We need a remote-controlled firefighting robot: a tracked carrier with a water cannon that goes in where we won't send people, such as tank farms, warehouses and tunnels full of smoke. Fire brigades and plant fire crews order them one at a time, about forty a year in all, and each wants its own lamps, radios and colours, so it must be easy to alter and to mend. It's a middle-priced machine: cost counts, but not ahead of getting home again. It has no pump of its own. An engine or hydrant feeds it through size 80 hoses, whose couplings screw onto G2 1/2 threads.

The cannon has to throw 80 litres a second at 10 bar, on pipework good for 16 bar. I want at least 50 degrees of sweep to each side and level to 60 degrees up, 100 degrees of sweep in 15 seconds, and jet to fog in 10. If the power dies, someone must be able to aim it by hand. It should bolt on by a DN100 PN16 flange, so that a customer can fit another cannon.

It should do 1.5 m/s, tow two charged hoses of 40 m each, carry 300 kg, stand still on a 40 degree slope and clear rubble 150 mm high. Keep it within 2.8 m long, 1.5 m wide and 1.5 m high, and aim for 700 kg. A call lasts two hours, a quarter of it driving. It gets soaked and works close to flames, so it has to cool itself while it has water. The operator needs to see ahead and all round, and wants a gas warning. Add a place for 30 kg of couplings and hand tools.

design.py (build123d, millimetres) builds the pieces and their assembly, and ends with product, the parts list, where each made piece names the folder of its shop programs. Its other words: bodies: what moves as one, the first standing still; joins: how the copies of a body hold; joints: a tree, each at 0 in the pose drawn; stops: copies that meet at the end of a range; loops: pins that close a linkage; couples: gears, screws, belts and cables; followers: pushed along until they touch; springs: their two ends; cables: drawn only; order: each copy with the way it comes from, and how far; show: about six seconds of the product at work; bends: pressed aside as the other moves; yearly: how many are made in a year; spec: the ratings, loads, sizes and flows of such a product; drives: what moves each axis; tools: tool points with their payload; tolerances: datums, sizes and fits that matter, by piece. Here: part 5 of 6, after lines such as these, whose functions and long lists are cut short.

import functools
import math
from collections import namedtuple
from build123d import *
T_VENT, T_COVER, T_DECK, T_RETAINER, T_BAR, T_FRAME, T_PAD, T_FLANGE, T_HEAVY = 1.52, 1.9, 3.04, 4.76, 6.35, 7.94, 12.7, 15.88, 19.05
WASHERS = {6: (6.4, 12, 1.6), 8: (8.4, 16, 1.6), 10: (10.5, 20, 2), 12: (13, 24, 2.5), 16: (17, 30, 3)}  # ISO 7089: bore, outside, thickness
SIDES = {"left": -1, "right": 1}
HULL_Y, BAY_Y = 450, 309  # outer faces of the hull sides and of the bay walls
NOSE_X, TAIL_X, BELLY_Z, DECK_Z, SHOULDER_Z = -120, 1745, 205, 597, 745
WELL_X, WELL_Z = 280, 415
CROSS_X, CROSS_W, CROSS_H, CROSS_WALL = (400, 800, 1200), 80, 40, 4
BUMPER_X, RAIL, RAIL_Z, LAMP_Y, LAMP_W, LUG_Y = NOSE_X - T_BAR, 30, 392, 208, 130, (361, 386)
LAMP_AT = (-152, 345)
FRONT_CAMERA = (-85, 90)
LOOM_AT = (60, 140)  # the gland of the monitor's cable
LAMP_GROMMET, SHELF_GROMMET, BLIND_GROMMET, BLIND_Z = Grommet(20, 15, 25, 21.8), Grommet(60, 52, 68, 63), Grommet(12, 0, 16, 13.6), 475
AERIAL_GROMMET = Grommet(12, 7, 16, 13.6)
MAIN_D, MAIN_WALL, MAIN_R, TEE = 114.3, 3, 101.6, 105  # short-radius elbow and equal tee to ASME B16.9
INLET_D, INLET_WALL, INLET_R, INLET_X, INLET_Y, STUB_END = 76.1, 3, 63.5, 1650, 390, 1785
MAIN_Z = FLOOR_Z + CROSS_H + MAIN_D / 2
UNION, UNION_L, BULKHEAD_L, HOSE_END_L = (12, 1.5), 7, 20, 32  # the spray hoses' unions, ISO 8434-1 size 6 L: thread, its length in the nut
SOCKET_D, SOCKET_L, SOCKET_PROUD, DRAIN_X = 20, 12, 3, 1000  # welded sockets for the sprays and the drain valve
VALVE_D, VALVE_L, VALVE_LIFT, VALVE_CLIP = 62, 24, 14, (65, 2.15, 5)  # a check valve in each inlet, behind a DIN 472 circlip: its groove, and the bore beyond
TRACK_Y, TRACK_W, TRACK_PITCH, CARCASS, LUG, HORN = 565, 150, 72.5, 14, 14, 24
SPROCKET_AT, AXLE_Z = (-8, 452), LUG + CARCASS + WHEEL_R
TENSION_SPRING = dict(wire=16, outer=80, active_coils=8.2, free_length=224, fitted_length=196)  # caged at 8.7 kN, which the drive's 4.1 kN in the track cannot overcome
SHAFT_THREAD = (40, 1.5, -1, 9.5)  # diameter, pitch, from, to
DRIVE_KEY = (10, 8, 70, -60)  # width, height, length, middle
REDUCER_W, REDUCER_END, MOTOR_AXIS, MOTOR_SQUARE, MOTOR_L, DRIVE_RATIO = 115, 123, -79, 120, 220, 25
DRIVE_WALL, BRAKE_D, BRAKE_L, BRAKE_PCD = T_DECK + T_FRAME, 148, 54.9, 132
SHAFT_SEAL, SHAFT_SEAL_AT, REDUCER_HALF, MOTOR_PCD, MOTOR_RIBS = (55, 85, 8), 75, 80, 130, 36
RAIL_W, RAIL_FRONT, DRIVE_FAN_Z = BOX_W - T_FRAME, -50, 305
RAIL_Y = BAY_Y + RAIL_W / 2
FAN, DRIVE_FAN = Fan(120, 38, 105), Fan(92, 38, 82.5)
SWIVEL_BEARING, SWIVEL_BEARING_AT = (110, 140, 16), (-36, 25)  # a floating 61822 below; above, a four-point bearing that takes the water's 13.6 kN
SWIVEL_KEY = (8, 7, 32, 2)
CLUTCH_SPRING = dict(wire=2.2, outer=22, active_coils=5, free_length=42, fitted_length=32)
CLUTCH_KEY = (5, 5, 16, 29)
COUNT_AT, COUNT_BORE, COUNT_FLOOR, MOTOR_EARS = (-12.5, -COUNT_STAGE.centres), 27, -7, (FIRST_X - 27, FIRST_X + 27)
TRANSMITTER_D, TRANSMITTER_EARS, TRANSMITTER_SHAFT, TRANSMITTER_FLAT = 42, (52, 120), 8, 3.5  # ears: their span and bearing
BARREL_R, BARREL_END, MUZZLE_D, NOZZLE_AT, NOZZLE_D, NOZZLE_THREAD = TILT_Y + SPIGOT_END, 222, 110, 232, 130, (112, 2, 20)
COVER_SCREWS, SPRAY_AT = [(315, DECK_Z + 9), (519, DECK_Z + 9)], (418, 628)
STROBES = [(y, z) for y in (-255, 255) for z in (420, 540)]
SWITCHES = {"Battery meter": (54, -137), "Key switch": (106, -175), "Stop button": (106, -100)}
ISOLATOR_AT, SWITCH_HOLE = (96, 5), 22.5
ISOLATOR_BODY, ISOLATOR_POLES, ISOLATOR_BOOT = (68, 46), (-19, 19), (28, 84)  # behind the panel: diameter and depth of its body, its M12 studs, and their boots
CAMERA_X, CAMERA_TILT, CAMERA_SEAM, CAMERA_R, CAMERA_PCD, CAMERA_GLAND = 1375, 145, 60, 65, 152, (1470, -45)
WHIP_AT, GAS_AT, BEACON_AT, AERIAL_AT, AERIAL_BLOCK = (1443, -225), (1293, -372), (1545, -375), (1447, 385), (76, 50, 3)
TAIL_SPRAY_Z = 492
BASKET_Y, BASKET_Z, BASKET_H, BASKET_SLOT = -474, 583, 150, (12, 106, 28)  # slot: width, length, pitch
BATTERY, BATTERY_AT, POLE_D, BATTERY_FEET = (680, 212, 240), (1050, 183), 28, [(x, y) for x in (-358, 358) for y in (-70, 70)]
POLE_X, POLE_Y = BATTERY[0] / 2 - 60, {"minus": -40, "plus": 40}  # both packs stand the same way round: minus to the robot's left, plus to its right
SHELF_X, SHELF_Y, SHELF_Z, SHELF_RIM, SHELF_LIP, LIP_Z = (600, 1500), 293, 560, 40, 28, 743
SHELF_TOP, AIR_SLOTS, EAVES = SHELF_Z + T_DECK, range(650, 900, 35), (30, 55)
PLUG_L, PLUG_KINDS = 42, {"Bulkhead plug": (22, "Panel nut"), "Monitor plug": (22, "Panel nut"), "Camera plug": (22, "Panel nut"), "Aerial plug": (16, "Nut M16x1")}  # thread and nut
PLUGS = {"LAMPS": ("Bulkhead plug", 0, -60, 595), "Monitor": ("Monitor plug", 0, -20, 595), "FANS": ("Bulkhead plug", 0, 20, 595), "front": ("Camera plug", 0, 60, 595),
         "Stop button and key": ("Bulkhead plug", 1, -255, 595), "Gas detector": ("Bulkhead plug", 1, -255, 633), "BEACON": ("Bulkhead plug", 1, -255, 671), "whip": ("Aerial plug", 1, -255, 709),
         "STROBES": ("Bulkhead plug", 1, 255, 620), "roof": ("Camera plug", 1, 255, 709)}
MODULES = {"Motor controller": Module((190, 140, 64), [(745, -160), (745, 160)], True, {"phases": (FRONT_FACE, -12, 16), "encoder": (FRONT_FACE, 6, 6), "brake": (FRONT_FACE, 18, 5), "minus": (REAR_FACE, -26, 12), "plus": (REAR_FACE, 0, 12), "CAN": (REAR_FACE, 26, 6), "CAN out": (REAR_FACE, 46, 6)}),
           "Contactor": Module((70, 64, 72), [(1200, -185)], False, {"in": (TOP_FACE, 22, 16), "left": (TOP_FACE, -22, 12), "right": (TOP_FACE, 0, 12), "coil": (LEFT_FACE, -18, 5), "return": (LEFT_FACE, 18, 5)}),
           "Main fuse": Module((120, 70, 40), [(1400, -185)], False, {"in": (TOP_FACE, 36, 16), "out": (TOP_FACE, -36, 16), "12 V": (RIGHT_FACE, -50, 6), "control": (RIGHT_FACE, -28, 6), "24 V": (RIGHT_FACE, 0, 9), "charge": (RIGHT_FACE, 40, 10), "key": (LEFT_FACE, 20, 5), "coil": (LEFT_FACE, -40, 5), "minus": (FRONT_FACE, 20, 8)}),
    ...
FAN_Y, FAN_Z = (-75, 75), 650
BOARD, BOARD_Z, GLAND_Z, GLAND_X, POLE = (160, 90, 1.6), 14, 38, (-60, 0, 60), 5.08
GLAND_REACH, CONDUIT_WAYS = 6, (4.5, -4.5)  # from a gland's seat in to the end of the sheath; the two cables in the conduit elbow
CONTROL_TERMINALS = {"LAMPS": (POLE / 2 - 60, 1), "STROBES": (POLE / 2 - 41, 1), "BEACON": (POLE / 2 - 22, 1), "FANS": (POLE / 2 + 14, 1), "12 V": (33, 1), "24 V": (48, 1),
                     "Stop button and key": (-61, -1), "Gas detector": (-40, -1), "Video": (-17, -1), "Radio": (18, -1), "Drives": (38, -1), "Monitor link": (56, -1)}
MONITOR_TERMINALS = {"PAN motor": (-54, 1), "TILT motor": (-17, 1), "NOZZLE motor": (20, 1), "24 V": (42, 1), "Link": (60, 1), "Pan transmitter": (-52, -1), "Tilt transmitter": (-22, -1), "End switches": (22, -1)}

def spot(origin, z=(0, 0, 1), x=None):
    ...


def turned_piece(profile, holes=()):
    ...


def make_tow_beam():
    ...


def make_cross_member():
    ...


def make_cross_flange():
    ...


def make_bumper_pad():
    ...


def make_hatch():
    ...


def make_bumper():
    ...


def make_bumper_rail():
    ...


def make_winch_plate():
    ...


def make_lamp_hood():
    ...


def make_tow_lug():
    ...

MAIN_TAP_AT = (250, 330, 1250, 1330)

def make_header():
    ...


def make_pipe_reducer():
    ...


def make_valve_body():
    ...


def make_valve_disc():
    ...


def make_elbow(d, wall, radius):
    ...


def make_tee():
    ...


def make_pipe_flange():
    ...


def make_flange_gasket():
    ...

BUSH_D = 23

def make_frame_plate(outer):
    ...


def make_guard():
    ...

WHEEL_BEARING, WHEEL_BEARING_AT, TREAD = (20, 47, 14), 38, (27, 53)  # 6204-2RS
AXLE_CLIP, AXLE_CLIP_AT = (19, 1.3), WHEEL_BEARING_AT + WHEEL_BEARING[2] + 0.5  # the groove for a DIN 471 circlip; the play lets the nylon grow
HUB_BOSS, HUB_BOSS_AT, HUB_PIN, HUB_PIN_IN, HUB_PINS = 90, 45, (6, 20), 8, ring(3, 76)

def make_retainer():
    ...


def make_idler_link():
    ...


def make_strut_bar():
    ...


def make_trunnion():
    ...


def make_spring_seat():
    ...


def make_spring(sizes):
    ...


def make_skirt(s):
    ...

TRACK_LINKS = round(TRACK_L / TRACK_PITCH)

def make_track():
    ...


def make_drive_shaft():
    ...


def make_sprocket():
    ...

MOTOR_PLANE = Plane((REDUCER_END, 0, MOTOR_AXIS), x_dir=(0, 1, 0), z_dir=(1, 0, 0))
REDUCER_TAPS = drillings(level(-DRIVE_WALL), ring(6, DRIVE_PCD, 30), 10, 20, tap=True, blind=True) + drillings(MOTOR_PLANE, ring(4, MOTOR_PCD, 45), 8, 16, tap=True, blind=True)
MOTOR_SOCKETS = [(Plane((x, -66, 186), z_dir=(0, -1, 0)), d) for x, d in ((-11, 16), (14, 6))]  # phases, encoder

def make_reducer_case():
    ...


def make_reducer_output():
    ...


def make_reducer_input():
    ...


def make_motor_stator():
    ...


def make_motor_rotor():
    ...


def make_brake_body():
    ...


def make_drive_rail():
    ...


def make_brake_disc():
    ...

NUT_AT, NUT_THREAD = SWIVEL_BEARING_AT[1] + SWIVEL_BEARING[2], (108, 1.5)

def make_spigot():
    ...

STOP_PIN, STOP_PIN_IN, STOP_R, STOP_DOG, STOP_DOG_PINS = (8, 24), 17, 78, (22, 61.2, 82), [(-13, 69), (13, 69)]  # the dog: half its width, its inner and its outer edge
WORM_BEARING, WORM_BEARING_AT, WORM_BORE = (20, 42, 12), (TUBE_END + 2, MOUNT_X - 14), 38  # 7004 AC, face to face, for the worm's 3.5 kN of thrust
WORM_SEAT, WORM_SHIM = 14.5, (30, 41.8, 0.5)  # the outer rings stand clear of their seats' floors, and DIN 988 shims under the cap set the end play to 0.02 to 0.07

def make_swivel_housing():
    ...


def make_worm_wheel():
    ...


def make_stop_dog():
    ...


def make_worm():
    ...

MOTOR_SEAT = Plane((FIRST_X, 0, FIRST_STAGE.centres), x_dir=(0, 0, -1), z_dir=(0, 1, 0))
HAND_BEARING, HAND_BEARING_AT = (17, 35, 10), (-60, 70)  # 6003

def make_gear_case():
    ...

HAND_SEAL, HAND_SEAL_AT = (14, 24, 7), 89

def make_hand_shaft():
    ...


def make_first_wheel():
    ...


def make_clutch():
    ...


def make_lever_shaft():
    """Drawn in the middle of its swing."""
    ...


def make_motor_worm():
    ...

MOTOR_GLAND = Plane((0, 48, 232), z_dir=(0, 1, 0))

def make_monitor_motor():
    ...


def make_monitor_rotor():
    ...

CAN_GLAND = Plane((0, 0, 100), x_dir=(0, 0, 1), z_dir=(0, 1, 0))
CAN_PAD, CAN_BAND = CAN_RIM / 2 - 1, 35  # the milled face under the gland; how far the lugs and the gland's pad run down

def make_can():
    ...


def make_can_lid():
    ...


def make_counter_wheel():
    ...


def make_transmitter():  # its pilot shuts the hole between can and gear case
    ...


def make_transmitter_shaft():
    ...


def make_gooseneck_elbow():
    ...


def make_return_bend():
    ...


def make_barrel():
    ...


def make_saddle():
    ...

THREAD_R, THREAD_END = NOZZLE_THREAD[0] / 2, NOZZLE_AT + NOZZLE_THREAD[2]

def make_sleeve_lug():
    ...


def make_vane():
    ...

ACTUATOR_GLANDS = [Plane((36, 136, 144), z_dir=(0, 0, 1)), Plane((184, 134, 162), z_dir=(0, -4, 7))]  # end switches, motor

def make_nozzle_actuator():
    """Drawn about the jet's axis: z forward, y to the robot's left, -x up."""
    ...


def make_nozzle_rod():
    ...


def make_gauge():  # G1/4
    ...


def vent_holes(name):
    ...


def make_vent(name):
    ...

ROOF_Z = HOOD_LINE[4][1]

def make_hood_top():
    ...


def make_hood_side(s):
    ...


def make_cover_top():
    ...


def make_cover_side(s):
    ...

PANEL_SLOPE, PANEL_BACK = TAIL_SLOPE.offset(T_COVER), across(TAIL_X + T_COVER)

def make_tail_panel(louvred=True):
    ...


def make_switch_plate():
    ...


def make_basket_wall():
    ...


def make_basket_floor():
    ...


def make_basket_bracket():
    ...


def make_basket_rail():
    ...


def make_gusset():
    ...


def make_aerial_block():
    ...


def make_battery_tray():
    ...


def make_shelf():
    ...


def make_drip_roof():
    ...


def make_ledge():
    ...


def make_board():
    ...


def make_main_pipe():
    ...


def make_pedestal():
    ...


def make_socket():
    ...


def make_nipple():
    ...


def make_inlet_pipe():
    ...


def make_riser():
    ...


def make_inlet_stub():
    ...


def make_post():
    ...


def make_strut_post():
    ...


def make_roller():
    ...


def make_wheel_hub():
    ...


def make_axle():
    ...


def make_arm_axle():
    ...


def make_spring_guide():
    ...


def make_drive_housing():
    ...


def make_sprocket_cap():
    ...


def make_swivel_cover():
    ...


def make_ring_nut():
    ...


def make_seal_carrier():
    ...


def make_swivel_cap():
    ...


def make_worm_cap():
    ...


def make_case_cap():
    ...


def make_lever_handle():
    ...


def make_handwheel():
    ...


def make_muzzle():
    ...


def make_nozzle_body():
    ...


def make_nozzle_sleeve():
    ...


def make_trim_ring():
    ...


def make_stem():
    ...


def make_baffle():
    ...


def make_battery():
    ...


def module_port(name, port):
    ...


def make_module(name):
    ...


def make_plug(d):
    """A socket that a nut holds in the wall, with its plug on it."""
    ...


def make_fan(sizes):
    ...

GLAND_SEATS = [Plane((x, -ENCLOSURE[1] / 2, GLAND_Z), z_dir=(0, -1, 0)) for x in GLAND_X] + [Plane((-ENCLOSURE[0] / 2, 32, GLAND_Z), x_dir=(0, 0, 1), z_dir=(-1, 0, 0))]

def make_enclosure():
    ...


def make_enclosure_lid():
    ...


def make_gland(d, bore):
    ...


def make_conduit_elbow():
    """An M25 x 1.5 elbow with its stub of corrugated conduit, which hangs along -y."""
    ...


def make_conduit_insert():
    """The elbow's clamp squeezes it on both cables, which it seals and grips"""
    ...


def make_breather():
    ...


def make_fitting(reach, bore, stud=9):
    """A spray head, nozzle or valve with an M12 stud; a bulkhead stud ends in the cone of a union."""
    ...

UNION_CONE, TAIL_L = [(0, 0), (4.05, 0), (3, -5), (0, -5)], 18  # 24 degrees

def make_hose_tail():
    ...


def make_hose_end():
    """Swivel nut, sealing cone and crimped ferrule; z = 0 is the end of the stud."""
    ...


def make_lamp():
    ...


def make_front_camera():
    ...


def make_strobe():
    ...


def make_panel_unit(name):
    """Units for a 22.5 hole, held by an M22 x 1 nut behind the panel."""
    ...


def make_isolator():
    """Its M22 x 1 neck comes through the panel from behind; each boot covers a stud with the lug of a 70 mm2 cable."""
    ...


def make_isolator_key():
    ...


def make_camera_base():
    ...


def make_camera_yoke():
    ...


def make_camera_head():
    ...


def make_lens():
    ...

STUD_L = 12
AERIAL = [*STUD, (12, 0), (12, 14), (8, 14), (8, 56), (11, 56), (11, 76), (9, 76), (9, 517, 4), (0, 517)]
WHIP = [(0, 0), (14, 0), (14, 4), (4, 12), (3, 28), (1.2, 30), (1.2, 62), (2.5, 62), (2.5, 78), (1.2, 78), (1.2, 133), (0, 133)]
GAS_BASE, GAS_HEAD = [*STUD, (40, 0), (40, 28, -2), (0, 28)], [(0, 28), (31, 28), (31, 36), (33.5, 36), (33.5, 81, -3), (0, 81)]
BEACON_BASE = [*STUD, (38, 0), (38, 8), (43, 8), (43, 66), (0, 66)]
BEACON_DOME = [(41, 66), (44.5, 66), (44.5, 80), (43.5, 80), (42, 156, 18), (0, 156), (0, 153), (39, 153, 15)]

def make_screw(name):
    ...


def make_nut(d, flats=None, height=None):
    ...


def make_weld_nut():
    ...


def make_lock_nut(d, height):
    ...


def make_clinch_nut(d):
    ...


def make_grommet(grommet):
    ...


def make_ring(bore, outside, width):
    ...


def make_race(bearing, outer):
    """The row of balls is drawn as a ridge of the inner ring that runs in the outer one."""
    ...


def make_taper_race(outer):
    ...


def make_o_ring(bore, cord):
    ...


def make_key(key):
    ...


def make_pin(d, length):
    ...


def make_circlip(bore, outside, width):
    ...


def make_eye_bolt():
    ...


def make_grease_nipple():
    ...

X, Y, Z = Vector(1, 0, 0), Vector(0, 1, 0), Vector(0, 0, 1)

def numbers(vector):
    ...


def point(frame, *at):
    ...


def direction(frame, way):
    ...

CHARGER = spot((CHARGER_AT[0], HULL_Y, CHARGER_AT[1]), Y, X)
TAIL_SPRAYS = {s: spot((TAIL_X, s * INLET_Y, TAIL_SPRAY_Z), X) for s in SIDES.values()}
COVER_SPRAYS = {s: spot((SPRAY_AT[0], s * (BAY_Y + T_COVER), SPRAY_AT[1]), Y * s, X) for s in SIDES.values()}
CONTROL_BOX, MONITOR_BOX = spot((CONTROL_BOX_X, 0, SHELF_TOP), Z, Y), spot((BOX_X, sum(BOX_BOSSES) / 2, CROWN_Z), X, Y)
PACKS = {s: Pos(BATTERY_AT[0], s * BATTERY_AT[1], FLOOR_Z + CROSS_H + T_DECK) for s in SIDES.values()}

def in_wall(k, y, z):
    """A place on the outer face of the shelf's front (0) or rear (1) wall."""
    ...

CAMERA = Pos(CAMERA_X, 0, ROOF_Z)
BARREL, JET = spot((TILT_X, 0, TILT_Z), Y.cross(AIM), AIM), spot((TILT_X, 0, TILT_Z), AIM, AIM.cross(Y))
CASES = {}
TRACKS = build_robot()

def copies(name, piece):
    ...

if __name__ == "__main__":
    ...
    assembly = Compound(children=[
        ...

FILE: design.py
        *copies("Cross flange", make_cross_flange()),  # Cross flange
        *copies("Bumper pad", make_bumper_pad()),  # Bumper pad
        *copies("Hatch", make_hatch()),  # Hatch
        *copies("Bumper", make_bumper()),  # Bumper
        *copies("Bumper rail", make_bumper_rail()),  # Bumper rail
        *copies("Winch plate", make_winch_plate()),  # Winch plate
        *copies("Lamp hood", make_lamp_hood()),  # Lamp hood
        *copies("Tow lug", make_tow_lug()),  # Tow lug
        *copies("Aerial block", make_aerial_block()),  # Aerial block
        *copies("Battery tray", make_battery_tray()),  # Battery tray
        *copies("Drive rail", make_drive_rail()),  # Drive rail
        *copies("Ledge", make_ledge()),  # Ledge
        *copies("Retainer", make_retainer()),  # Retainer
        *copies("Basket bracket", make_basket_bracket()),  # Basket bracket
        *copies("Gusset", make_gusset()),  # Gusset
        *copies("Basket rail", make_basket_rail()),  # Basket rail
        *copies("Switch plate", make_switch_plate()),  # Switch plate
        *copies("Side vent", make_vent("Side vent")),  # Side vent
        *copies("Shoulder vent", make_vent("Shoulder vent")),  # Shoulder vent
        *copies("Front vent", make_vent("Front vent")),  # Front vent
        *copies("Roof vent", make_vent("Roof vent")),  # Roof vent
        *copies("Tail vent", make_vent("Tail vent")),  # Tail vent
        *copies("Cover vent", make_vent("Cover vent")),  # Cover vent
        *copies("Tow beam", make_tow_beam()),  # Tow beam
        *copies("Cross member", make_cross_member()),  # Cross member
        *copies("Socket", make_socket()),  # Socket
        *copies("Main pipe", make_main_pipe()),  # Main pipe
        *copies("Header", make_header()),  # Header
        *copies("Inlet pipe", make_inlet_pipe()),  # Inlet pipe
        *copies("Nipple", make_nipple()),  # Nipple
        *copies("Pedestal", make_pedestal()),  # Pedestal
        *copies("Pedestal flange", make_pipe_flange()),  # Pedestal flange
        *copies("Inlet stub", make_inlet_stub()),  # Inlet stub
        *copies("Flange gasket", make_flange_gasket()),  # Flange gasket
        *copies("Inner frame plate", make_frame_plate(False)),  # Inner frame plate
        *copies("Outer frame plate", make_frame_plate(True)),  # Outer frame plate
        *copies("Guard", make_guard()),  # Guard
        *copies("Post", make_post()),  # Post
        *copies("Strut post", make_strut_post()),  # Strut post
        *copies("Idler link", make_idler_link()),  # Idler link
        *copies("Roller", make_roller()),  # Roller
        *copies("Wheel hub", make_wheel_hub()),  # Wheel hub
        *copies("Axle", make_axle()),  # Axle
        *copies("Arm axle", make_arm_axle()),  # Arm axle
        *copies("Strut bar", make_strut_bar()),  # Strut bar
        *copies("Spring guide", make_spring_guide()),  # Spring guide
        *copies("Spring seat", make_spring_seat()),  # Spring seat
        *copies("Trunnion", make_trunnion()),  # Trunnion
        *copies("Tension spring", make_spring(TENSION_SPRING)),  # Tension spring
        *copies("Skirt left", make_skirt(-1)),  # Skirt left
        *copies("Skirt right", make_skirt(1)),  # Skirt right
        *copies("Drive housing", make_drive_housing()),  # Drive housing
        *copies("Drive shaft", make_drive_shaft()),  # Drive shaft
        *copies("Sprocket", make_sprocket()),  # Sprocket
        *copies("Sprocket cap", make_sprocket_cap()),  # Sprocket cap
        *copies("Shelf", make_shelf()),  # Shelf
        *copies("Drip roof", make_drip_roof()),  # Drip roof
        *copies("Hood top", make_hood_top()),  # Hood top
        *copies("Hood side left", make_hood_side(-1)),  # Hood side left
        *copies("Hood side right", make_hood_side(1)),  # Hood side right
        *copies("Cover top", make_cover_top()),  # Cover top
        *copies("Cover side left", make_cover_side(-1)),  # Cover side left
        *copies("Cover side right", make_cover_side(1)),  # Cover side right
        *copies("Basket wall", make_basket_wall()),  # Basket wall
        *copies("Basket floor", make_basket_floor()),  # Basket floor
        *copies("Tail panel", make_tail_panel()),  # Tail panel
        *copies("Base flange", make_pipe_flange()),  # Base flange
        *copies("Riser", make_riser()),  # Riser
        *copies("Spigot", make_spigot()),  # Spigot
        *copies("Swivel cap", make_swivel_cap()),  # Swivel cap
        *copies("Gooseneck elbow", make_gooseneck_elbow()),  # Gooseneck elbow
        *copies("Return bend", make_return_bend()),  # Return bend
        *copies("Barrel", make_barrel()),  # Barrel
        *copies("Saddle", make_saddle()),  # Saddle
        *copies("Muzzle", make_muzzle()),  # Muzzle
        *copies("Swivel housing", make_swivel_housing()),  # Swivel housing
        *copies("Gear case", make_gear_case()),  # Gear case
        *copies("Switch can", make_can()),  # Switch can
        *copies("Can lid", make_can_lid()),  # Can lid
        *copies("Swivel cover", make_swivel_cover()),  # Swivel cover
        *copies("Worm cap", make_worm_cap()),  # Worm cap
        *copies("Case cap", make_case_cap()),  # Case cap
        *copies("Handwheel", make_handwheel()),  # Handwheel
        *copies("Ring nut", make_ring_nut()),  # Ring nut
        *copies("Seal carrier", make_seal_carrier()),  # Seal carrier
        *copies("Worm wheel", make_worm_wheel()),  # Worm wheel
        *copies("Stop dog", make_stop_dog()),  # Stop dog
        *copies("First wheel", make_first_wheel()),  # First wheel
        *copies("Counter wheel", make_counter_wheel()),  # Counter wheel
        *copies("Worm", make_worm()),  # Worm
        *copies("Motor worm", make_motor_worm()),  # Motor worm
        *copies("Hand shaft", make_hand_shaft()),  # Hand shaft
        *copies("Clutch", make_clutch()),  # Clutch
        *copies("Clutch spring", make_spring(CLUTCH_SPRING)),  # Clutch spring
        *copies("Lever shaft", make_lever_shaft()),  # Lever shaft
        *copies("Lever handle", make_lever_handle()),  # Lever handle
        *copies("Nozzle body", make_nozzle_body()),  # Nozzle body
        *copies("Nozzle sleeve", make_nozzle_sleeve()),  # Nozzle sleeve
        *copies("Trim ring", make_trim_ring()),  # Trim ring
        *copies("Sleeve lug", make_sleeve_lug()),  # Sleeve lug
        *copies("Stem", make_stem()),  # Stem
        *copies("Vane", make_vane()),  # Vane
        *copies("Baffle", make_baffle()),  # Baffle
        *copies("Control board", make_board()),  # Control board
        *copies("Monitor board", make_board()),  # Monitor board
        *copies("Main elbow", make_elbow(MAIN_D, MAIN_WALL, MAIN_R)),  # Main elbow
        *copies("Inlet elbow", make_elbow(INLET_D, INLET_WALL, INLET_R)),  # Inlet elbow
        *copies("Tee", make_tee()),  # Tee
        *copies("Pipe reducer", make_pipe_reducer()),  # Pipe reducer
        *copies("Track", make_track()),  # Track
        *copies("Reducer case", make_reducer_case()),  # Reducer case
        *copies("Reducer output", make_reducer_output()),  # Reducer output
        *copies("Reducer input", make_reducer_input()),  # Reducer input
        *copies("Track motor stator", make_motor_stator()),  # Track motor stator
        *copies("Track motor rotor", make_motor_rotor()),  # Track motor rotor
        *copies("Brake body", make_brake_body()),  # Brake body
        *copies("Brake disc", make_brake_disc()),  # Brake disc
        *copies("Taper bearing inner ring", make_taper_race(False)),  # Taper bearing inner ring
        *copies("Taper bearing outer ring", make_taper_race(True)),  # Taper bearing outer ring
        *copies("Shaft seal", make_ring(*SHAFT_SEAL)),  # Shaft seal
        *copies("Hand shaft seal", make_ring(*HAND_SEAL)),  # Hand shaft seal
        *copies("Shaft nut", make_ring(40, 57, 9)),  # Shaft nut
        *copies("Drive key", make_key(DRIVE_KEY)),  # Drive key
        *copies("Swivel key", make_key(SWIVEL_KEY)),  # Swivel key
        *copies("Clutch key", make_key(CLUTCH_KEY)),  # Clutch key
        *copies("Pivot bush", make_ring(20, BUSH_D, 8)),  # Pivot bush
        *copies("Check valve body", make_valve_body()),  # Check valve body
        *copies("Check valve disc", make_valve_disc()),  # Check valve disc
        *copies("Valve circlip", make_circlip(55, VALVE_CLIP[0], 2)),  # Valve circlip
        *copies("Drain valve", make_fitting(18, 0)),  # Drain valve
        *copies("Lamp grommet", make_grommet(LAMP_GROMMET)),  # Lamp grommet
        *copies("Aerial grommet", make_grommet(AERIAL_GROMMET)),  # Aerial grommet
        *copies("Shelf grommet", make_grommet(SHELF_GROMMET)),  # Shelf grommet
        *copies("Blind grommet", make_grommet(BLIND_GROMMET)),  # Blind grommet
        *copies("Bonded seal", make_ring(6.7, 11, 1)),  # Bonded seal
        *copies("Charging socket", make_panel_unit("Charging socket")),  # Charging socket
        *copies("Dog pin", make_pin(5, 24)),  # Dog pin
        *copies("Hub pin", make_pin(*HUB_PIN)),  # Hub pin
        *copies("Lever pin", make_pin(5, 28)),  # Lever pin
        *copies("Gland nut M16", make_nut(16, 19, 2.8)),  # Gland nut M16
        *copies("Swivel bearing inner ring", make_race(SWIVEL_BEARING, False)),  # Swivel bearing inner ring
        *copies("Swivel bearing outer ring", make_race(SWIVEL_BEARING, True)),  # Swivel bearing outer ring
        *copies("Four-point bearing inner ring", make_race(SWIVEL_BEARING, False)),  # Four-point bearing inner ring
        *copies("Four-point bearing outer ring", make_race(SWIVEL_BEARING, True)),  # Four-point bearing outer ring
        *copies("Monitor motor", make_monitor_motor()),  # Monitor motor
        *copies("Monitor motor rotor", make_monitor_rotor()),  # Monitor motor rotor
        *copies("Nozzle actuator", make_nozzle_actuator()),  # Nozzle actuator
        *copies("Nozzle rod", make_nozzle_rod()),  # Nozzle rod
        *copies("Position transmitter", make_transmitter()),  # Position transmitter
        *copies("Transmitter shaft", make_transmitter_shaft()),  # Transmitter shaft
        *copies("Circlip", make_circlip(16.2, 21, 1)),  # Circlip
        *copies("Axle circlip", make_circlip(AXLE_CLIP[0], 24.2, 1.2)),  # Axle circlip
        *copies("Motor pin", make_pin(3, 16)),  # Motor pin
        *copies("Grease nipple", make_grease_nipple()),  # Grease nipple
        *copies("Pressure gauge", make_gauge()),  # Pressure gauge
        *copies("Battery", make_battery()),  # Battery
        *copies("Motor controller", make_module("Motor controller")),  # Motor controller
        *copies("Contactor", make_module("Contactor")),  # Contactor
        *copies("Main fuse", make_module("Main fuse")),  # Main fuse
        *copies("Converter 24 V", make_module("Converter 24 V")),  # Converter 24 V
        *copies("Control converter", make_module("Control converter")),  # Control converter
        *copies("Converter 12 V", make_module("Converter 12 V")),  # Converter 12 V
        *copies("Radio", make_module("Radio")),  # Radio
        *copies("Video radio", make_module("Video radio")),  # Video radio
        *copies("Network switch", make_module("Network switch")),  # Network switch
        *copies("Bulkhead plug", make_plug(22)),  # Bulkhead plug
        *copies("Monitor plug", make_plug(22)),  # Monitor plug
        *copies("Camera plug", make_plug(22)),  # Camera plug
        *copies("Aerial plug", make_plug(16)),  # Aerial plug
        *copies("Fan", make_fan(FAN)),  # Fan
        *copies("Drive fan", make_fan(DRIVE_FAN)),  # Drive fan
        *copies("Enclosure", make_enclosure()),  # Enclosure
        *copies("Enclosure lid", make_enclosure_lid()),  # Enclosure lid
        *copies("Gland M25", make_gland(25, 19)),  # Gland M25
        *copies("Gland M16", make_gland(16, 10)),  # Gland M16
        *copies("Gland nut", make_nut(25, 30, 4)),  # Gland nut
        *copies("Conduit elbow", make_conduit_elbow()),  # Conduit elbow
        *copies("Conduit insert", make_conduit_insert()),  # Conduit insert
        *copies("Breather", make_breather()),  # Breather
        *copies("Hose tail", make_hose_tail()),  # Hose tail

        *copies("Hose end", make_hose_end()),  # Hose end
        *copies("Spray nozzle", make_fitting(12, 2)),  # Spray nozzle
        *copies("Tail nozzle", make_fitting(12, 2, BULKHEAD_L)),  # Tail nozzle
        *copies("Spray head", make_fitting(32, 2, BULKHEAD_L)),  # Spray head
        *copies("Spray nut", make_nut(12, 17, 4)),  # Spray nut
        *copies("Panel nut", make_nut(22, 25, 3)),  # Panel nut
        *copies("Towing eye", make_eye_bolt()),  # Towing eye
        *copies("Headlamp", make_lamp()),  # Headlamp
        *copies("Front camera", make_front_camera()),  # Front camera
        *copies("Strobe", make_strobe()),  # Strobe
        *copies("Battery meter", make_panel_unit("Battery meter")),  # Battery meter
        *copies("Key switch", make_panel_unit("Key switch")),  # Key switch
        *copies("Stop button", make_panel_unit("Stop button")),  # Stop button
        *copies("Isolator", make_isolator()),  # Isolator
        *copies("Isolator key", make_isolator_key()),  # Isolator key
        *copies("Camera base", make_camera_base()),  # Camera base
        *copies("Camera yoke", make_camera_yoke()),  # Camera yoke
        *copies("Camera head", make_camera_head()),  # Camera head
        *copies("Camera lens", make_lens()),  # Camera lens
        *copies("Aerial", turned_piece(AERIAL)),  # Aerial
        *copies("Whip aerial", turned_piece(WHIP)),  # Whip aerial
        *copies("Gas sensor base", turned_piece(GAS_BASE)),  # Gas sensor base
        *copies("Gas sensor head", turned_piece(GAS_HEAD)),  # Gas sensor head
        *copies("Beacon base", turned_piece(BEACON_BASE)),  # Beacon base
        *copies("Beacon dome", turned_piece(BEACON_DOME)),  # Beacon dome
        *copies("Weld nut", make_weld_nut()),  # Weld nut
        *copies("Basket spacer", make_ring(8.4, 16, -BASKET_Y - HULL_Y)),  # Basket spacer
        *copies("Wheel bearing inner ring", make_race(WHEEL_BEARING, False)),  # Wheel bearing inner ring
        *copies("Wheel bearing outer ring", make_race(WHEEL_BEARING, True)),  # Wheel bearing outer ring
        *copies("Worm bearing inner ring", make_race(WORM_BEARING, False)),  # Worm bearing inner ring
        *copies("Worm bearing outer ring", make_race(WORM_BEARING, True)),  # Worm bearing outer ring
        *copies("Worm shim", make_ring(*WORM_SHIM)),  # Worm shim
        *copies("Hand bearing inner ring", make_race(HAND_BEARING, False)),  # Hand bearing inner ring
        *copies("Hand bearing outer ring", make_race(HAND_BEARING, True)),  # Hand bearing outer ring
        *copies("Dust ring", make_o_ring(115, 2)),  # Dust ring
        *copies("Swivel O-ring", make_o_ring(103, 3)),  # Swivel O-ring
        *copies("Cap O-ring", make_o_ring(108, 3)),  # Cap O-ring
        *copies("Muzzle O-ring", make_o_ring(114, 3)),  # Muzzle O-ring
        *copies("Sleeve O-ring", make_o_ring(125, 3)),  # Sleeve O-ring
        *copies("Lever O-ring", make_o_ring(16, 2)),  # Lever O-ring
        *copies("Lid O-ring", make_o_ring(143, 3)),  # Lid O-ring
        *copies("Dowel", make_pin(10, 30)),  # Dowel
        *copies("Stop pin", make_pin(*STOP_PIN)),  # Stop pin
        *copies("Lock nut M10", make_lock_nut(10, 11.4)),  # Lock nut M10
        *copies("Lock nut M12", make_lock_nut(12, 14.4)),  # Lock nut M12
        *copies("Lock nut M16", make_lock_nut(16, 19.6)),  # Lock nut M16
        *copies("Baffle nut", make_lock_nut(12, 14.4)),  # Baffle nut
        *copies("Nut M16 thin", make_nut(16, 24, 8)),  # Nut M16 thin
        *copies("Nut M16x1", make_nut(16, 24, 8)),  # Nut M16x1
        *copies("Tension rod", make_screw("ROD M16x400")),  # Tension rod
        *copies("Washer M6", make_ring(*WASHERS[6])),  # Washer M6
        *copies("Washer M8", make_ring(*WASHERS[8])),  # Washer M8
        *copies("Washer M10", make_ring(*WASHERS[10])),  # Washer M10
        *copies("Washer M12", make_ring(*WASHERS[12])),  # Washer M12
        *copies("Washer M16", make_ring(*WASHERS[16])),  # Washer M16
        *copies("Clinch nut M4", make_clinch_nut(4)),  # Clinch nut M4
        *copies("Clinch nut M5", make_clinch_nut(5)),  # Clinch nut M5
        *copies("Clinch nut M6", make_clinch_nut(6)),  # Clinch nut M6
        *copies("Button screw M4x8", make_screw("ISO7380 M4x8")),  # Button screw M4x8
        *copies("Button screw M5x8", make_screw("ISO7380 M5x8")),  # Button screw M5x8
        *copies("Button screw M5x16", make_screw("ISO7380 M5x16")),  # Button screw M5x16
        *copies("Button screw M6x10", make_screw("ISO7380 M6x10")),  # Button screw M6x10
        *copies("Button screw M6x12", make_screw("ISO7380 M6x12")),  # Button screw M6x12
        *copies("Cap screw M3x8", make_screw("ISO4762 M3x8")),  # Cap screw M3x8
        *copies("Cap screw M4x10", make_screw("ISO4762 M4x10")),  # Cap screw M4x10
        *copies("Cap screw M4x12", make_screw("ISO4762 M4x12")),  # Cap screw M4x12
        *copies("Cap screw M4x16", make_screw("ISO4762 M4x16")),  # Cap screw M4x16
        *copies("Cap screw M4x20", make_screw("ISO4762 M4x20")),  # Cap screw M4x20
        *copies("Cap screw M4x25", make_screw("ISO4762 M4x25")),  # Cap screw M4x25
        *copies("Cap screw M4x45", make_screw("ISO4762 M4x45")),  # Cap screw M4x45
        *copies("Cap screw M5x10", make_screw("ISO4762 M5x10")),  # Cap screw M5x10
        *copies("Cap screw M5x16", make_screw("ISO4762 M5x16")),  # Cap screw M5x16
        *copies("Cap screw M6x12", make_screw("ISO4762 M6x12")),  # Cap screw M6x12
        *copies("Cap screw M6x16", make_screw("ISO4762 M6x16")),  # Cap screw M6x16
        *copies("Cap screw M6x25", make_screw("ISO4762 M6x25")),  # Cap screw M6x25
        *copies("Cap screw M6x65", make_screw("ISO4762 M6x65")),  # Cap screw M6x65
        *copies("Cap screw M8x16", make_screw("ISO4762 M8x16")),  # Cap screw M8x16
        *copies("Cap screw M8x20", make_screw("ISO4762 M8x20")),  # Cap screw M8x20
        *copies("Cap screw M8x25", make_screw("ISO4762 M8x25")),  # Cap screw M8x25
        *copies("Cap screw M10x20", make_screw("ISO4762 M10x20")),  # Cap screw M10x20
        *copies("Cap screw M10x40", make_screw("ISO4762 M10x40")),  # Cap screw M10x40
        *copies("Cap screw M10x50", make_screw("ISO4762 M10x50")),  # Cap screw M10x50
        *copies("Hex bolt M6x10", make_screw("ISO4017 M6x10")),  # Hex bolt M6x10
        *copies("Hex bolt M6x12", make_screw("ISO4017 M6x12")),  # Hex bolt M6x12
        *copies("Hex bolt M6x16", make_screw("ISO4017 M6x16")),  # Hex bolt M6x16
        *copies("Hex bolt M6x25", make_screw("ISO4017 M6x25")),  # Hex bolt M6x25
        *copies("Hex bolt M8x25", make_screw("ISO4017 M8x25")),  # Hex bolt M8x25
        *copies("Hex bolt M8x40", make_screw("ISO4017 M8x40")),  # Hex bolt M8x40
        *copies("Hex bolt M10x25", make_screw("ISO4017 M10x25")),  # Hex bolt M10x25
        *copies("Hex bolt M16x70", make_screw("ISO4017 M16x70")),  # Hex bolt M16x70
        *copies("Set screw M4x5", make_screw("ISO4026 M4x5")),  # Set screw M4x5
        *copies("Set screw M6x8", make_screw("ISO4026 M6x8")),  # Set screw M6x8
        *copies("Set screw M6x10", make_screw("ISO4026 M6x10")),  # Set screw M6x10
    ])

STEEL, S355, STAINLESS, C45, BEARING_STEEL = "mild steel S235", "structural steel S355", "stainless steel 304", "steel C45", "bearing steel 100Cr6"
ALUMINIUM, SHEET_ALUMINIUM, CAST, BRONZE = "aluminium 6061-T6", "aluminium 5052-H32", "aluminium A356", "phosphor bronze"
BLACK, BLUE, RED, PALE, GREY, WHITE = "#232326 paint", "#2b93d6 paint", "#d42536 paint", "#e4e0d2 paint", "#a4a8ac paint", "#eef1f5 paint"
ZINC, ANODISED = "zinc steel", "#17191c anodised"
SCREW_FINISH = {"Hex bolt M16x70": "yellow zinc steel", "Cap screw M10x50": "blackened steel",  # the monitor's screws are painted with it
                **dict.fromkeys(("Hex bolt M6x16", "Hex bolt M6x25", "Hex bolt M8x25", "Cap screw M4x12", "Cap screw M4x16", "Cap screw M6x25", "Cap screw M8x20", "Button screw M5x16"), RED)}


def made(folder, material, finish, **more):
    return {"folder": folder, "material": material, "finish": finish, **more}


def bought(name, material, finish, grams, **more):
    return {"bought": name, "material": material, "finish": finish, "grams": grams, **more}


def thread(male, d, pitch, start, end):
    return {"male": male, "d": d, "pitch": pitch, "from": [0, 0, start], "to": [0, 0, end]}


def tapped(holes):
    return [{"male": False, "d": h.d, "pitch": h.pitch, "from": numbers(h.at), "to": numbers(h.at + h.along * h.depth)} for h in holes if h.pitch]


End = namedtuple("End", "at way straight", defaults=[0])
CORES = []


def end(frame, *at, way=Z):
    return End(Vector(point(frame, *at)), Vector(direction(frame, way)))


def port(module, name, copy=0):
    return end(Pos(*MODULES[module].spots[copy], SHELF_TOP) * module_port(module, name).location)


def plug(name, inside=False):
    place = in_wall(*PLUGS[name][1:])
    return end(place, 0, 0, -STUD_L, way=-Z) if inside else end(place, 0, 0, PLUG_L)


def gland(box, terminals, body, k, u, v, *names):
    """The end of a cable's sheath inside gland k, so far off its middle. Its cores go on to the terminals named."""
    sheath = end(box * GLAND_SEATS[k].location, u, v, -GLAND_REACH)
    for x, edge in map(terminals.get, names):
        mouth, start = end(box, x, -edge * BOARD[1] / 2, BOARD_Z + 7, way=-Y * edge), (box.inverse() * Pos(sheath.at - sheath.way * 24)).position
        over = [] if edge > 0 and k < len(GLAND_X) else [point(box, start.X, start.Y, 54), point(box, x, -edge * (BOARD[1] / 2 + 10), 54)]
        CORES.append(lead(2, sheath._replace(way=-sheath.way), *over, mouth, finish="blue plastic", body=body))
    return sheath._replace(straight=GLAND_REACH + 20)


def lead(d, start, *rest, finish="black rubber", body="hull"):
    """A cable that is laid fast: straight out of both ends, and round each corner at four diameters."""
    *corners, stop = rest
    out = lambda e: e.at + e.way * (4 * d + 2 + e.straight)
    line = [start.at, out(start), *map(Vector, corners), out(stop), stop.at]
    line = [line[0], *(b for a, b, c in zip(line, line[1:], line[2:]) if (b - a).get_angle(c - b) > 0.1), line[-1]]
    through = [(line[0], start.way)]
    for a, b, c in zip(line, line[1:], line[2:]):
        before, after = (b - a).normalized(), (c - b).normalized()
        back = min(4 * d * math.tan(math.radians(before.get_angle(after)) / 2), (b - through[-1][0]).length - 1, (c - b).length / (1 if c is line[-1] else 2) - 0.5)
        through += [(b - before * back, before), (b + after * back, after)] if back > 1 else [(b, (before + after).normalized())]
    return {"d": d, "finish": finish, "through": [[body, numbers(at), numbers(way)] for at, way in [*through, (line[-1], -stop.way)]]}


def hanging(d, start, *rest):
    """A cable that hangs in a smooth curve through (body, point); its ends are (body, End)."""
    *points, stop = rest
    head, tail = ([(body, e.at + e.way * run, e.way * sense) for run in sorted({0, e.straight})[::sense]] for (body, e), sense in ((start, 1), (stop, -1)))
    line = [head[-1][1], *(Vector(p) for _, p in points), tail[0][1]]
    between = [(body, b, ((b - a).normalized() + (c - b).normalized()).normalized()) for (body, _), a, b, c in zip(points, line, line[1:], line[2:])]
    return {"d": d, "finish": "black rubber", "through": [[body, numbers(at), numbers(way)] for body, at, way in head + between + tail]}


def joined(first, second):
    return {**first, "through": first["through"] + second["through"][1:]}


def power_cables():
    pole = lambda s, sign, way: end(PACKS[s] * Pos(POLE_X, POLE_Y[sign], BATTERY[2] + POLE_D / 2), *(way * POLE_D / 2), way=way)
    isolator = lambda k: end(PANEL_SLOPE.location * Pos(*ISOLATOR_AT), 0, ISOLATOR_POLES[k], -ISOLATOR_BOOT[1], way=-Z)
    red = functools.partial(lead, finish="red rubber")
    cables = [red(12, pole(-1, "plus", Y), (1394, 20, 505), pole(1, "plus", X)),
              lead(12, pole(-1, "minus", X), (1396, -140, 538), (1330, 10, 538), pole(1, "minus", -Y)),
              red(16, pole(-1, "plus", X), (1450, -143, 505), isolator(1)._replace(straight=30)),
              red(16, isolator(0), (1565, -150, 550), (1570, -185, 675), port("Main fuse", "in")),
              red(16, port("Main fuse", "out"), (1364, -185, 707), port("Contactor", "in")),
              red(12, port("Contactor", "left"), (990, -225, 680), port("Motor controller", "plus")),
              red(12, port("Contactor", "right"), (1200, -185, 725), (1000, 160, 715), port("Motor controller", "plus", 1)),
              lead(8, pole(-1, "minus", -Y), (1030, -256, 505), (1024, -250, 625), (1130, -135, 600), (1230, -125, 591), port("Main fuse", "minus")),
              lead(9, port("Main fuse", "24 V"), (1300, -30, 625), (1270, 50, 610), port("Converter 24 V", "in")), lead(6, port("Main fuse", "12 V"), (1350, -80, 586), port("Converter 12 V", "in")),
              lead(6, port("Main fuse", "control"), (1335, -55, 588), port("Control converter", "in")),
              lead(5, port("Contactor", "return"), port("Main fuse", "coil")),
              lead(10, port("Main fuse", "charge"), (1460, -30, 662), (1460, 185, 662), (1569, 185, 662), (1569, 355, 662), (1400, 355, 665), end(CHARGER, 0, 0, -42, way=-Z))]
    for k, s in enumerate(SIDES.values()):
        motor = spot((SPROCKET_AT[0], s * HULL_Y, SPROCKET_AT[1]), Y * s, X) * MOTOR_PLANE.location
        past_handle = [(1150, BATTERY_AT[1] + POLE_Y["minus"], 505)] if s > 0 else []
        cables.append(lead(12, pole(s, "minus", -X), *past_handle, (1040, s * 232, 505), (975, s * 232, 608), port("Motor controller", "minus", k)))
        sockets = [(end(motor * socket.location), d) for socket, d in MOTOR_SOCKETS] + [(end(motor, 0, -BRAKE_D / 2, MOTOR_L + 46, way=-Y), 5)]
        for (socket, d), name in zip(sockets, ("phases", "encoder", "brake")):
            inlet = port("Motor controller", name, k)
            round_lever = [(socket.at.X, inlet.at.Y, socket.at.Z), (470, inlet.at.Y, socket.at.Z)] if name != "brake" else [(425, s * 255, 500), (440, inlet.at.Y, 530)]
            cables.append(lead(d, socket, *round_lever, inlet._replace(straight=80 - 4 * d)))
    return cables


def signal_cables():
    box = functools.partial(gland, CONTROL_BOX, CONTROL_TERMINALS, "hull")
    unit = lambda name, v=0: end(PANEL_SLOPE.location * Pos(*SWITCHES[name], T_VENT), 0, v, -42, way=-Z)
    foot = lambda at, z=SHOULDER_Z: End(Vector(*at, z - STUD_L), -Z)
    strobe = lambda k, v=0: End(Vector(TAIL_X + T_COVER, STROBES[k][0], STROBES[k][1] + v), -X)
    lamp = lambda s, v=0: End(Vector(LAMP_AT[0] + 20, s * LAMP_Y, LAMP_AT[1] + v), X)
    fan = lambda k, way: End(Vector(SHELF_X[1] + FAN.depth - 8, FAN_Y[k], FAN_Z) + way * FAN.size / 2, way)
    drive_fan = lambda s, u=0: End(Vector(CROSS_X[0] + DRIVE_FAN.depth / 2 + u, s * RAIL_Y, DRIVE_FAN_Z + DRIVE_FAN.size / 2), Z)
    stop = "Stop button and key"
    inside = [lead(9, port("Converter 24 V", "out"), (1120, 110, 700), (860, -20, 700), (780, -20, 595), plug("Monitor", True)),
              lead(6, port("Control converter", "out"), box(2, 0, -4, "24 V")), lead(6, port("Converter 12 V", "out"), box(1, 0, 5, "12 V")),
              lead(6, box(3, 5, 4, "Drives"), (915, -152, 608), port("Motor controller", "CAN")),
              lead(6, port("Motor controller", "CAN out"), (874, -60, 650), (874, 186, 660), port("Motor controller", "CAN", 1)),
              lead(5, box(3, 5, -4, "LAMPS"), (972, -156, 665), (860, -60, 675), (780, -60, 595), plug("LAMPS", True)),
              lead(6, box(3, -4, -2, "Monitor link"), (970, -165, 690), (860, -32, 690), (780, -32, 595), plug("Monitor", True)),
              lead(4, box(3, -2, 6.5, "FANS"), (961, -152, 655), (900, 20, 680), (780, 20, 640), plug("FANS", True)),
              lead(7, box(0, 4, 4, "Radio"), (1200, -50, 650), (1370, 20, 650), port("Radio", "data")), lead(5, port("Radio", "whip"), (1430, 20, 715), (1430, -255, 709), plug("whip", True)),
              lead(6, box(2, 0, 4.5, "Video"), (1170, 80, 645), (1371, 118, 645), port("Network switch", "12 V")),
              lead(6, port("Network switch", "front"), (1397, 118, 670), (900, 60, 670), (780, 60, 660), plug("front", True)),
              lead(6, port("Network switch", "radio"), port("Video radio", "data")), lead(6, port("Network switch", "roof"), (1449, 118, 709), plug("roof", True)),
              lead(5, box(0, 4, -4, "Gas detector"), (1180, -62, 633), (1290, -130, 633), (1320, -255, 633), plug("Gas detector", True)),
              lead(5, box(0, -4, 4, "BEACON"), (1180, -75, 671), (1290, -130, 671), (1320, -255, 671), plug("BEACON", True)),
              lead(6, box(0, -4, -4, stop), (1180, -100, 615), (1275, -130, 620), (1300, -272, 625), (1410, -272, 600), plug(stop, True)),
              lead(5, port("Main fuse", "key"), plug(stop, True)), lead(5, port("Contactor", "coil"), (1230, -280, 613), (1410, -280, 590), plug(stop, True)),
              lead(4, box(1, -5, -3, "STROBES"), (1200, 30, 690), (1330, 255, 640), plug("STROBES", True)),
              lead(4, box(1, 5, -3, "FANS"), (1200, 10, 700), (1430, 168, 676), (1530, 168, 676), fan(1, Y))]
    outside = [lead(4, fan(1, -Z), fan(0, -Z)), lead(4, plug("FANS"), (545, 120, 400), (425, 280, 369), drive_fan(1, 6)), lead(4, drive_fan(1, -6), (400, 100, 380), (400, -100, 380), drive_fan(-1)),
               lead(5, plug("LAMPS"), (500, -100, 350), (0, -LAMP_Y, 350), lamp(-1, 2.7)), lead(5, lamp(-1, -2.7), (-90, -150, 335), (-90, 150, 335), lamp(1)),
               lead(6, plug("front"), (520, 80, 360), (*FRONT_CAMERA, 360), End(Vector(*FRONT_CAMERA, WELL_Z), -Z)),
               lead(5, plug("Gas detector"), (1566, -345, 645), (*GAS_AT, 665), foot(GAS_AT)), lead(5, plug("BEACON"), (1566, -330, 680), (*BEACON_AT, 680), foot(BEACON_AT)),
               lead(7, plug(stop), (1610, -215, 590), unit("Key switch", -5)), lead(5, unit("Key switch", 5), unit("Stop button", -4)), lead(5, unit("Stop button", 4), (1590, -96, 625), unit("Battery meter")),
               lead(4, plug("STROBES"), strobe(3, 2)), lead(4, strobe(3, -2), strobe(2, 2)), lead(4, strobe(2, -2), strobe(0, -2)), lead(4, strobe(0, 2), strobe(1))]
    for name, s in SIDES.items():
        mast = (AERIAL_AT[0], s * AERIAL_AT[1])
        outside.append(lead(5, port("Video radio", name)._replace(straight=60), (1465, s * 180, 691), (1566, s * 200, 691), (1566, mast[1], 700), (*mast, 700), foot(mast, SHOULDER_Z + AERIAL_BLOCK[1])))
    roof = End(Vector(*CAMERA_GLAND, ROOF_Z + 21), Z)
    loop = hanging(9, ("hull", roof), ("hull", (1505, -48, 1102)), ("hull", (1560, -30, 1092)), ("hull", (1530, 0, 1057)), ("hull", end(CAMERA, 96, 0, 26, way=X)))
    whip = hanging(2.5, ("hull", End(Vector(WHIP_AT[0], WHIP_AT[1] - 14, ROOF_Z + 2), -Y)), *(("hull", p) for p in WHIP_LEAD), ("hull", plug("whip")))
    # the hood's two leads lie slack on the drip roof, so that it can be lifted far enough to unplug them
    return inside + outside + [joined(lead(9, plug("roof"), (1575, 240, 785), (1250, 150, 755), (1300, -45, 755), (*CAMERA_GLAND, 900), roof._replace(way=-Z)), loop), whip]


def monitor_cables():
    box = lambda k, u, *names: ("pan", gland(MONITOR_BOX, MONITOR_TERMINALS, "pan", k, u, 0, *names))
    on = lambda body, *points: [(body, p) for p in points]
    transmitter = COUNT_AT[1] + math.sqrt(TRANSMITTER_D ** 2 / 4 - COUNT_AT[0] ** 2)
    can = lambda name: ("pan", end(CASES[name] * CAN_GLAND.location, 0, 0, transmitter)._replace(straight=CAN_PAD + 20 - transmitter))
    motor = lambda name: ("pan", end(CASES[name] * MOTOR_SEAT.location * MOTOR_GLAND.location))
    conduit = lambda u, name: on("pan", box(3, u, name)[1]._replace(straight=GLAND_REACH + 9), *(point(MONITOR_BOX * GLAND_SEATS[3].location, u, y, 29) for y in (-24, -50, -75, -100)))
    jet = lambda k: ("tilt", end(JET * ACTUATOR_GLANDS[k].location))
    well = Vector(*LOOM_AT, WELL_Z - 5)
    feed = lead(10, plug("Monitor"), (516, 115, 420), (480, 140, 345), (*LOOM_AT, 345), End(well, -Z))
    # the feed hangs in a loop 570 long; its glands are 470 apart when pan stands at either stop
    return [joined(feed, hanging(10, ("hull", End(well, Z, 25)), *on("hull", (48, 150, 505), (-15, 220, 545)), *on("pan", (15, 285, 625), (115, 312, 690), (120, 262, 770)), box(2, 0, "24 V", "Link"))),
            hanging(8, *conduit(CONDUIT_WAYS[0], "Pan transmitter"), *on("pan", (132, 55, 822), (175, 55, 812)), can("pan")),
            hanging(8, *conduit(CONDUIT_WAYS[1], "PAN motor"), *on("pan", (108, 70, 790), (122, 125, 756)), motor("pan")),
            hanging(8, box(1, 4.5, "Tilt transmitter"), *on("pan", (55, 190, 795), (-55, 200, 832), (-124, 228, 888), (-192, 255, 940), (-250, 300, 1015)), can("tilt")),
            hanging(8, box(1, -4.5, "TILT motor"), *on("pan", (55, 180, 785), (-55, 196, 822), (-122, 238, 878), (-195, 268, 930), (-250, 350, 950)), motor("tilt")),
            hanging(9, box(0, 4.7, "End switches"), *on("pan", (60, 150, 795), (-47, 150, 786), (-95, 120, 700)), *on("tilt", (-190, 30, 630), (-330, 6, 659), (-405, -60, 745), (-400, -120, 790)), jet(0)),
            hanging(9, box(0, -4.7, "NOZZLE motor"), *on("pan", (60, 140, 785), (-47, 143, 777), (-90, 115, 690)), *on("tilt", (-190, 28, 617), (-340, 20, 642), (-450, -15, 643), (-440, -90, 642)), jet(1))]


def spray_hoses():
    """Pressure hoses between their crimped ends; they are listed with the cables"""
    tap = lambda k: End(Vector(MAIN_R + MAIN_TAP_AT[k], 0, MAIN_Z + MAIN_D / 2 + SOCKET_PROUD + TAIL_L + HOSE_END_L), Z)
    spray = lambda place: end(place, 0, 0, -BULKHEAD_L - HOSE_END_L, way=-Z)
    hoses = [lead(10, tap(k), (SPRAY_AT[0] - 20, s * 50, SPRAY_AT[1] - 30), spray(COVER_SPRAYS[s])) for k, s in enumerate(SIDES.values())]
    return hoses + [lead(10, tap(k + 2), (1440, s * 70, 465), (1450, s * INLET_Y, TAIL_SPRAY_Z), spray(TAIL_SPRAYS[s])) for k, s in enumerate(SIDES.values())]


WHIP_X, WHIP_Z, _ = min(vent_holes("Shoulder vent"), key=lambda hole: math.dist(hole[:2], (1490, 860)))  # the whip's lead goes in through a vent hole
WHIP_LEAD = [(1448, -252, 1031), (1462, -311, 974), (1474, -317, 940), (WHIP_X, -324, WHIP_Z + 20), (WHIP_X, -317, WHIP_Z + 2), (WHIP_X, -305, WHIP_Z - 1), (1400, -255, 790), (1280, -200, 760), (1400, -150, 752), (1545, -240, 756), (1572, -252, 735)]
# Traction rail: two packs in parallel, 51.2 V, 160 Ah, each with its own fuse. Both drives at their peak and the converters draw 315 A: isolator (400 A), main fuse
#   (355 A) and contactor (400 A) carry it on 70 mm2, and each motor controller takes its half on 35 mm2. Each controller has its motor (3.5 kW, 150 A peak,
#   3 x 16 mm2), that motor's encoder and its brake (48 V, 0.8 A). The branches of the fuse block return to its minus bar; the charging socket has the one of 30 A.
#   The red link joins the two plus poles and the black link the two minus poles, each on 35 mm2. The isolator's lead leaves the left pack's plus, and each
#   controller returns to the minus of the pack on its side.
# Stop circuit: 3 A branch of the fuse block, key switch, stop button, the contactor's coil, and back to the minus bar. The battery meter lies across that branch.
# 24 V control rail: converter, 10 A, on a 7.5 A branch; 5 A are drawn. It feeds the control board, which switches headlamps (fuse 4 A), strobes (2 A), beacon (1 A)
#   and the four fans (3 A), and reads the gas detector (0.5 A) over RS485. The stop button's second contact (1 A) feeds the relay coils of both boards.
# 24 V monitor rail: a converter of its own, limited to 25 A, on a 20 A branch; 4 mm2 and a 30 A plug lead to the monitor board, with CAN and the stop line beside them.
#   16.2 A are drawn at the rated loads, and 23.5 A with all three axes at their limits.
# Monitor board: relays set each motor's direction, and a transistor starts it softly. A shunt and a comparator chop it: the pan and tilt motors (120 W) at 9.7 A, which is 280 N m (fuses 15 A),
#   the nozzle actuator at 4.1 A (7 A). An axis that stays at its limit for half a second is stopped until it is reversed. Both position transmitters, with their
#   limit switches, and the actuator's end switches are its inputs, each fed through 0.5 A.
# 12 V rail: converter, 10 A, on a 5 A branch. By way of the control board it feeds the radio (2 A), whose commands come in on the serial port, and the network
#   switch (5 A). Both cameras and the video radio hang on that switch by Ethernet, which carries their power, the video and the roof camera's commands.
# Cables of up to 10 mm have several cores. What leaves the electrics' box unplugs at its wall or at its unit, so the box lifts out whole and bares the packs.
# Ties, lugs and the units' own plugs are not drawn, and a gland's insert for several cables is drawn as one bore
CABLES = power_cables() + signal_cables() + monitor_cables() + spray_hoses() + CORES

product = {
    "name": "Tracked firefighting robot with water monitor",
    "yearly": 40,
    "pieces": {
        "Belly": made("belly", STEEL, BLACK),
        "Hull side left": made("hull_side_left", STEEL, BLACK),
        "Hull side right": made("hull_side_right", STEEL, BLACK),
        "Bay wall": made("bay_wall", STEEL, BLACK),
        "Nose strip left": made("nose_strip_left", STEEL, BLACK),
        "Nose strip right": made("nose_strip_right", STEEL, BLACK),
        "Shoulder strip left": made("shoulder_strip_left", STEEL, BLACK),
        "Shoulder strip right": made("shoulder_strip_right", STEEL, BLACK),
        "Well": made("well", STEEL, BLACK),
        "Tail plate": made("tail_plate", STEEL, BLACK),
        "Hood tab": made("hood_tab", STEEL, BLACK),
        "Doubler": made("doubler", STEEL, BLACK),
        "Cross flange": made("cross_flange", STEEL, BLACK),
        "Bumper pad": made("bumper_pad", STEEL, BLACK),
        "Hatch": made("hatch", STEEL, BLACK),
        "Bumper": made("bumper", STEEL, BLACK),
        "Bumper rail": made("bumper_rail", STEEL, BLACK),
        "Winch plate": made("winch_plate", STEEL, BLACK),
        "Lamp hood": made("lamp_hood", STEEL, BLACK),
        "Tow lug": made("tow_lug", STEEL, BLACK),
        "Aerial block": made("aerial_block", STEEL, BLACK),
        "Battery tray": made("battery_tray", STEEL, BLACK),
        "Drive rail": made("drive_rail", STEEL, BLACK),
        "Ledge": made("ledge", STEEL, BLACK),
        "Retainer": made("retainer", STEEL, BLACK),
        "Basket bracket": made("basket_bracket", STEEL, BLACK),
        "Gusset": made("gusset", STEEL, BLACK),
        "Basket rail": made("basket_rail", STEEL, BLACK),
        "Switch plate": made("switch_plate", STEEL, BLACK),
        "Side vent": made("side_vent", STEEL, BLACK),
        "Shoulder vent": made("shoulder_vent", STEEL, BLACK),
        "Front vent": made("front_vent", STEEL, BLACK),
        "Roof vent": made("roof_vent", STEEL, BLACK),
        "Tail vent": made("tail_vent", STEEL, BLACK),
        "Cover vent": made("cover_vent", STEEL, BLACK),
        "Tow beam": made("tow_beam", S355, BLACK),
        "Cross member": made("cross_member", S355, BLACK),
        "Socket": made("socket", STAINLESS, BLACK),
        "Main pipe": made("main_pipe", STAINLESS, BLACK),
        "Header": made("header", STAINLESS, BLACK),
        "Inlet pipe": made("inlet_pipe", STAINLESS, BLACK),
        "Nipple": made("nipple", STAINLESS, BLACK),
        "Pedestal": made("pedestal", STAINLESS, BLACK),
        "Pedestal flange": made("pedestal_flange", STAINLESS, BLACK),
        "Inlet stub": made("inlet_stub", STAINLESS, BLACK, inside="stainless steel"),
        "Flange gasket": made("flange_gasket", "rubber EPDM", "black rubber"),
        "Inner frame plate": made("inner_frame_plate", S355, GREY),
        "Outer frame plate": made("outer_frame_plate", S355, PALE),
        "Guard": made("guard", STEEL, GREY),
        "Post": made("post", STEEL, GREY),
        "Idler link": made("idler_link", S355, PALE),
        "Roller": made("roller", "PA6", "black plastic"),
        "Wheel hub": made("wheel_hub", ALUMINIUM, PALE),
        "Axle": made("axle", C45, ZINC),
        "Arm axle": made("arm_axle", C45, ZINC),
        "Strut bar": made("strut_bar", C45, ZINC),
        "Spring guide": made("spring_guide", STEEL, ZINC),
        "Spring seat": made("spring_seat", S355, ZINC),
        "Trunnion": made("trunnion", C45, ZINC),
        "Tension spring": made("tension_spring", "spring steel", "black paint"),
        "Skirt left": made("skirt_left", STEEL, RED),
        "Skirt right": made("skirt_right", STEEL, RED),
        "Drive housing": made("drive_housing", C45, BLACK),
        "Drive shaft": made("drive_shaft", "alloy steel 42CrMo4", "blackened steel", threads=[thread(True, *SHAFT_THREAD)]),
        "Sprocket": made("sprocket", C45, BLACK),
        "Sprocket cap": made("sprocket_cap", C45, BLACK),
        "Shelf": made("shelf", SHEET_ALUMINIUM, BLACK),
        "Drip roof": made("drip_roof", SHEET_ALUMINIUM, BLACK),
        "Hood top": made("hood_top", STEEL, BLUE),
        "Hood side left": made("hood_side_left", STEEL, BLUE),
        "Hood side right": made("hood_side_right", STEEL, BLUE),
        "Cover top": made("cover_top", STEEL, BLUE),
        "Cover side left": made("cover_side_left", STEEL, BLUE),
        "Cover side right": made("cover_side_right", STEEL, BLUE),
        "Basket wall": made("basket_wall", STEEL, BLUE),
        "Basket floor": made("basket_floor", STEEL, BLUE),
        "Tail panel": made("tail_panel", "steel DC01", BLUE),
        "Base flange": made("base_flange", STAINLESS, RED),
        "Riser": made("riser", STAINLESS, RED),
        "Spigot": made("spigot", STAINLESS, RED, threads=[thread(True, *NUT_THREAD, NUT_AT + 3, NUT_AT + 12)]),

        "Swivel cap": made("swivel_cap", STAINLESS, RED),
        "Gooseneck elbow": made("gooseneck_elbow", STAINLESS, RED),
        "Return bend": made("return_bend", STAINLESS, RED),
        "Barrel": made("barrel", STAINLESS, RED),
        "Saddle": made("saddle", STAINLESS, RED),
        "Muzzle": made("muzzle", STAINLESS, RED, threads=[thread(True, *NOZZLE_THREAD[:2], NOZZLE_AT + 6, THREAD_END)]),
        "Swivel housing": made("swivel_housing", CAST, RED),
        "Gear case": made("gear_case", CAST, RED),
        "Switch can": made("switch_can", CAST, RED),
        "Can lid": made("can_lid", CAST, RED),
        "Swivel cover": made("swivel_cover", ALUMINIUM, RED),
        "Worm cap": made("worm_cap", ALUMINIUM, RED),
        "Case cap": made("case_cap", ALUMINIUM, RED),
        "Handwheel": made("handwheel", ALUMINIUM, RED),
        "Ring nut": made("ring_nut", BRONZE, "bronze", threads=[thread(False, *NUT_THREAD, NUT_AT, NUT_AT + 11)]),
        "Seal carrier": made("seal_carrier", BRONZE, "bronze"),
        "Worm wheel": made("worm_wheel", BRONZE, "bronze"),
        "Stop dog": made("stop_dog", S355, ZINC),
        "First wheel": made("first_wheel", BRONZE, "bronze"),
        "Counter wheel": made("counter_wheel", BRONZE, "bronze"),
        "Worm": made("worm", "alloy steel 42CrMo4", "steel"),
        "Motor worm": made("motor_worm", "alloy steel 42CrMo4", "steel"),
        "Hand shaft": made("hand_shaft", STAINLESS, "stainless steel"),
        "Clutch": made("clutch", C45, "blackened steel"),
        "Clutch spring": made("clutch_spring", "spring steel", "steel"),
        "Lever shaft": made("lever_shaft", C45, RED),
        "Lever handle": made("lever_handle", C45, RED),
        "Nozzle body": made("nozzle_body", ALUMINIUM, ANODISED, threads=[thread(False, *NOZZLE_THREAD[:2], NOZZLE_AT + 2.4, THREAD_END)]),
        "Nozzle sleeve": made("nozzle_sleeve", ALUMINIUM, ANODISED),
        "Trim ring": made("trim_ring", STAINLESS, "polished stainless steel"),
        "Sleeve lug": made("sleeve_lug", STAINLESS, "stainless steel"),
        "Stem": made("stem", STAINLESS, "stainless steel"),
        "Vane": made("vane", STAINLESS, "stainless steel"),
        "Baffle": made("baffle", STAINLESS, "stainless steel"),
        "Strut post": made("strut_post", STEEL, GREY),
        "Control board": made("control_board", "FR4", "green plastic"),
        "Monitor board": made("monitor_board", "FR4", "green plastic"),
        "Main elbow": bought("butt-weld elbow DN100, 90 deg, short radius", STAINLESS, BLACK, 1350),
        "Inlet elbow": bought("butt-weld elbow DN65, 90 deg, short radius", STAINLESS, BLACK, 550),
        "Tee": bought("butt-weld equal tee DN100", STAINLESS, BLACK, 2150),
        "Pipe reducer": bought("butt-weld eccentric pipe fitting DN100 to DN65, 102 long", STAINLESS, BLACK, 720),
        "Track": bought(f"rubber track {TRACK_W} x {TRACK_PITCH} x {TRACK_LINKS}, flame-retardant, steel cords and cores", "rubber", "#2e2e30 rubber", 32000),
        "Reducer case": bought("bevel-helical gearbox 25:1, hollow shaft 35, 450 N m", "cast iron", GREY, 11000, threads=tapped(REDUCER_TAPS)),
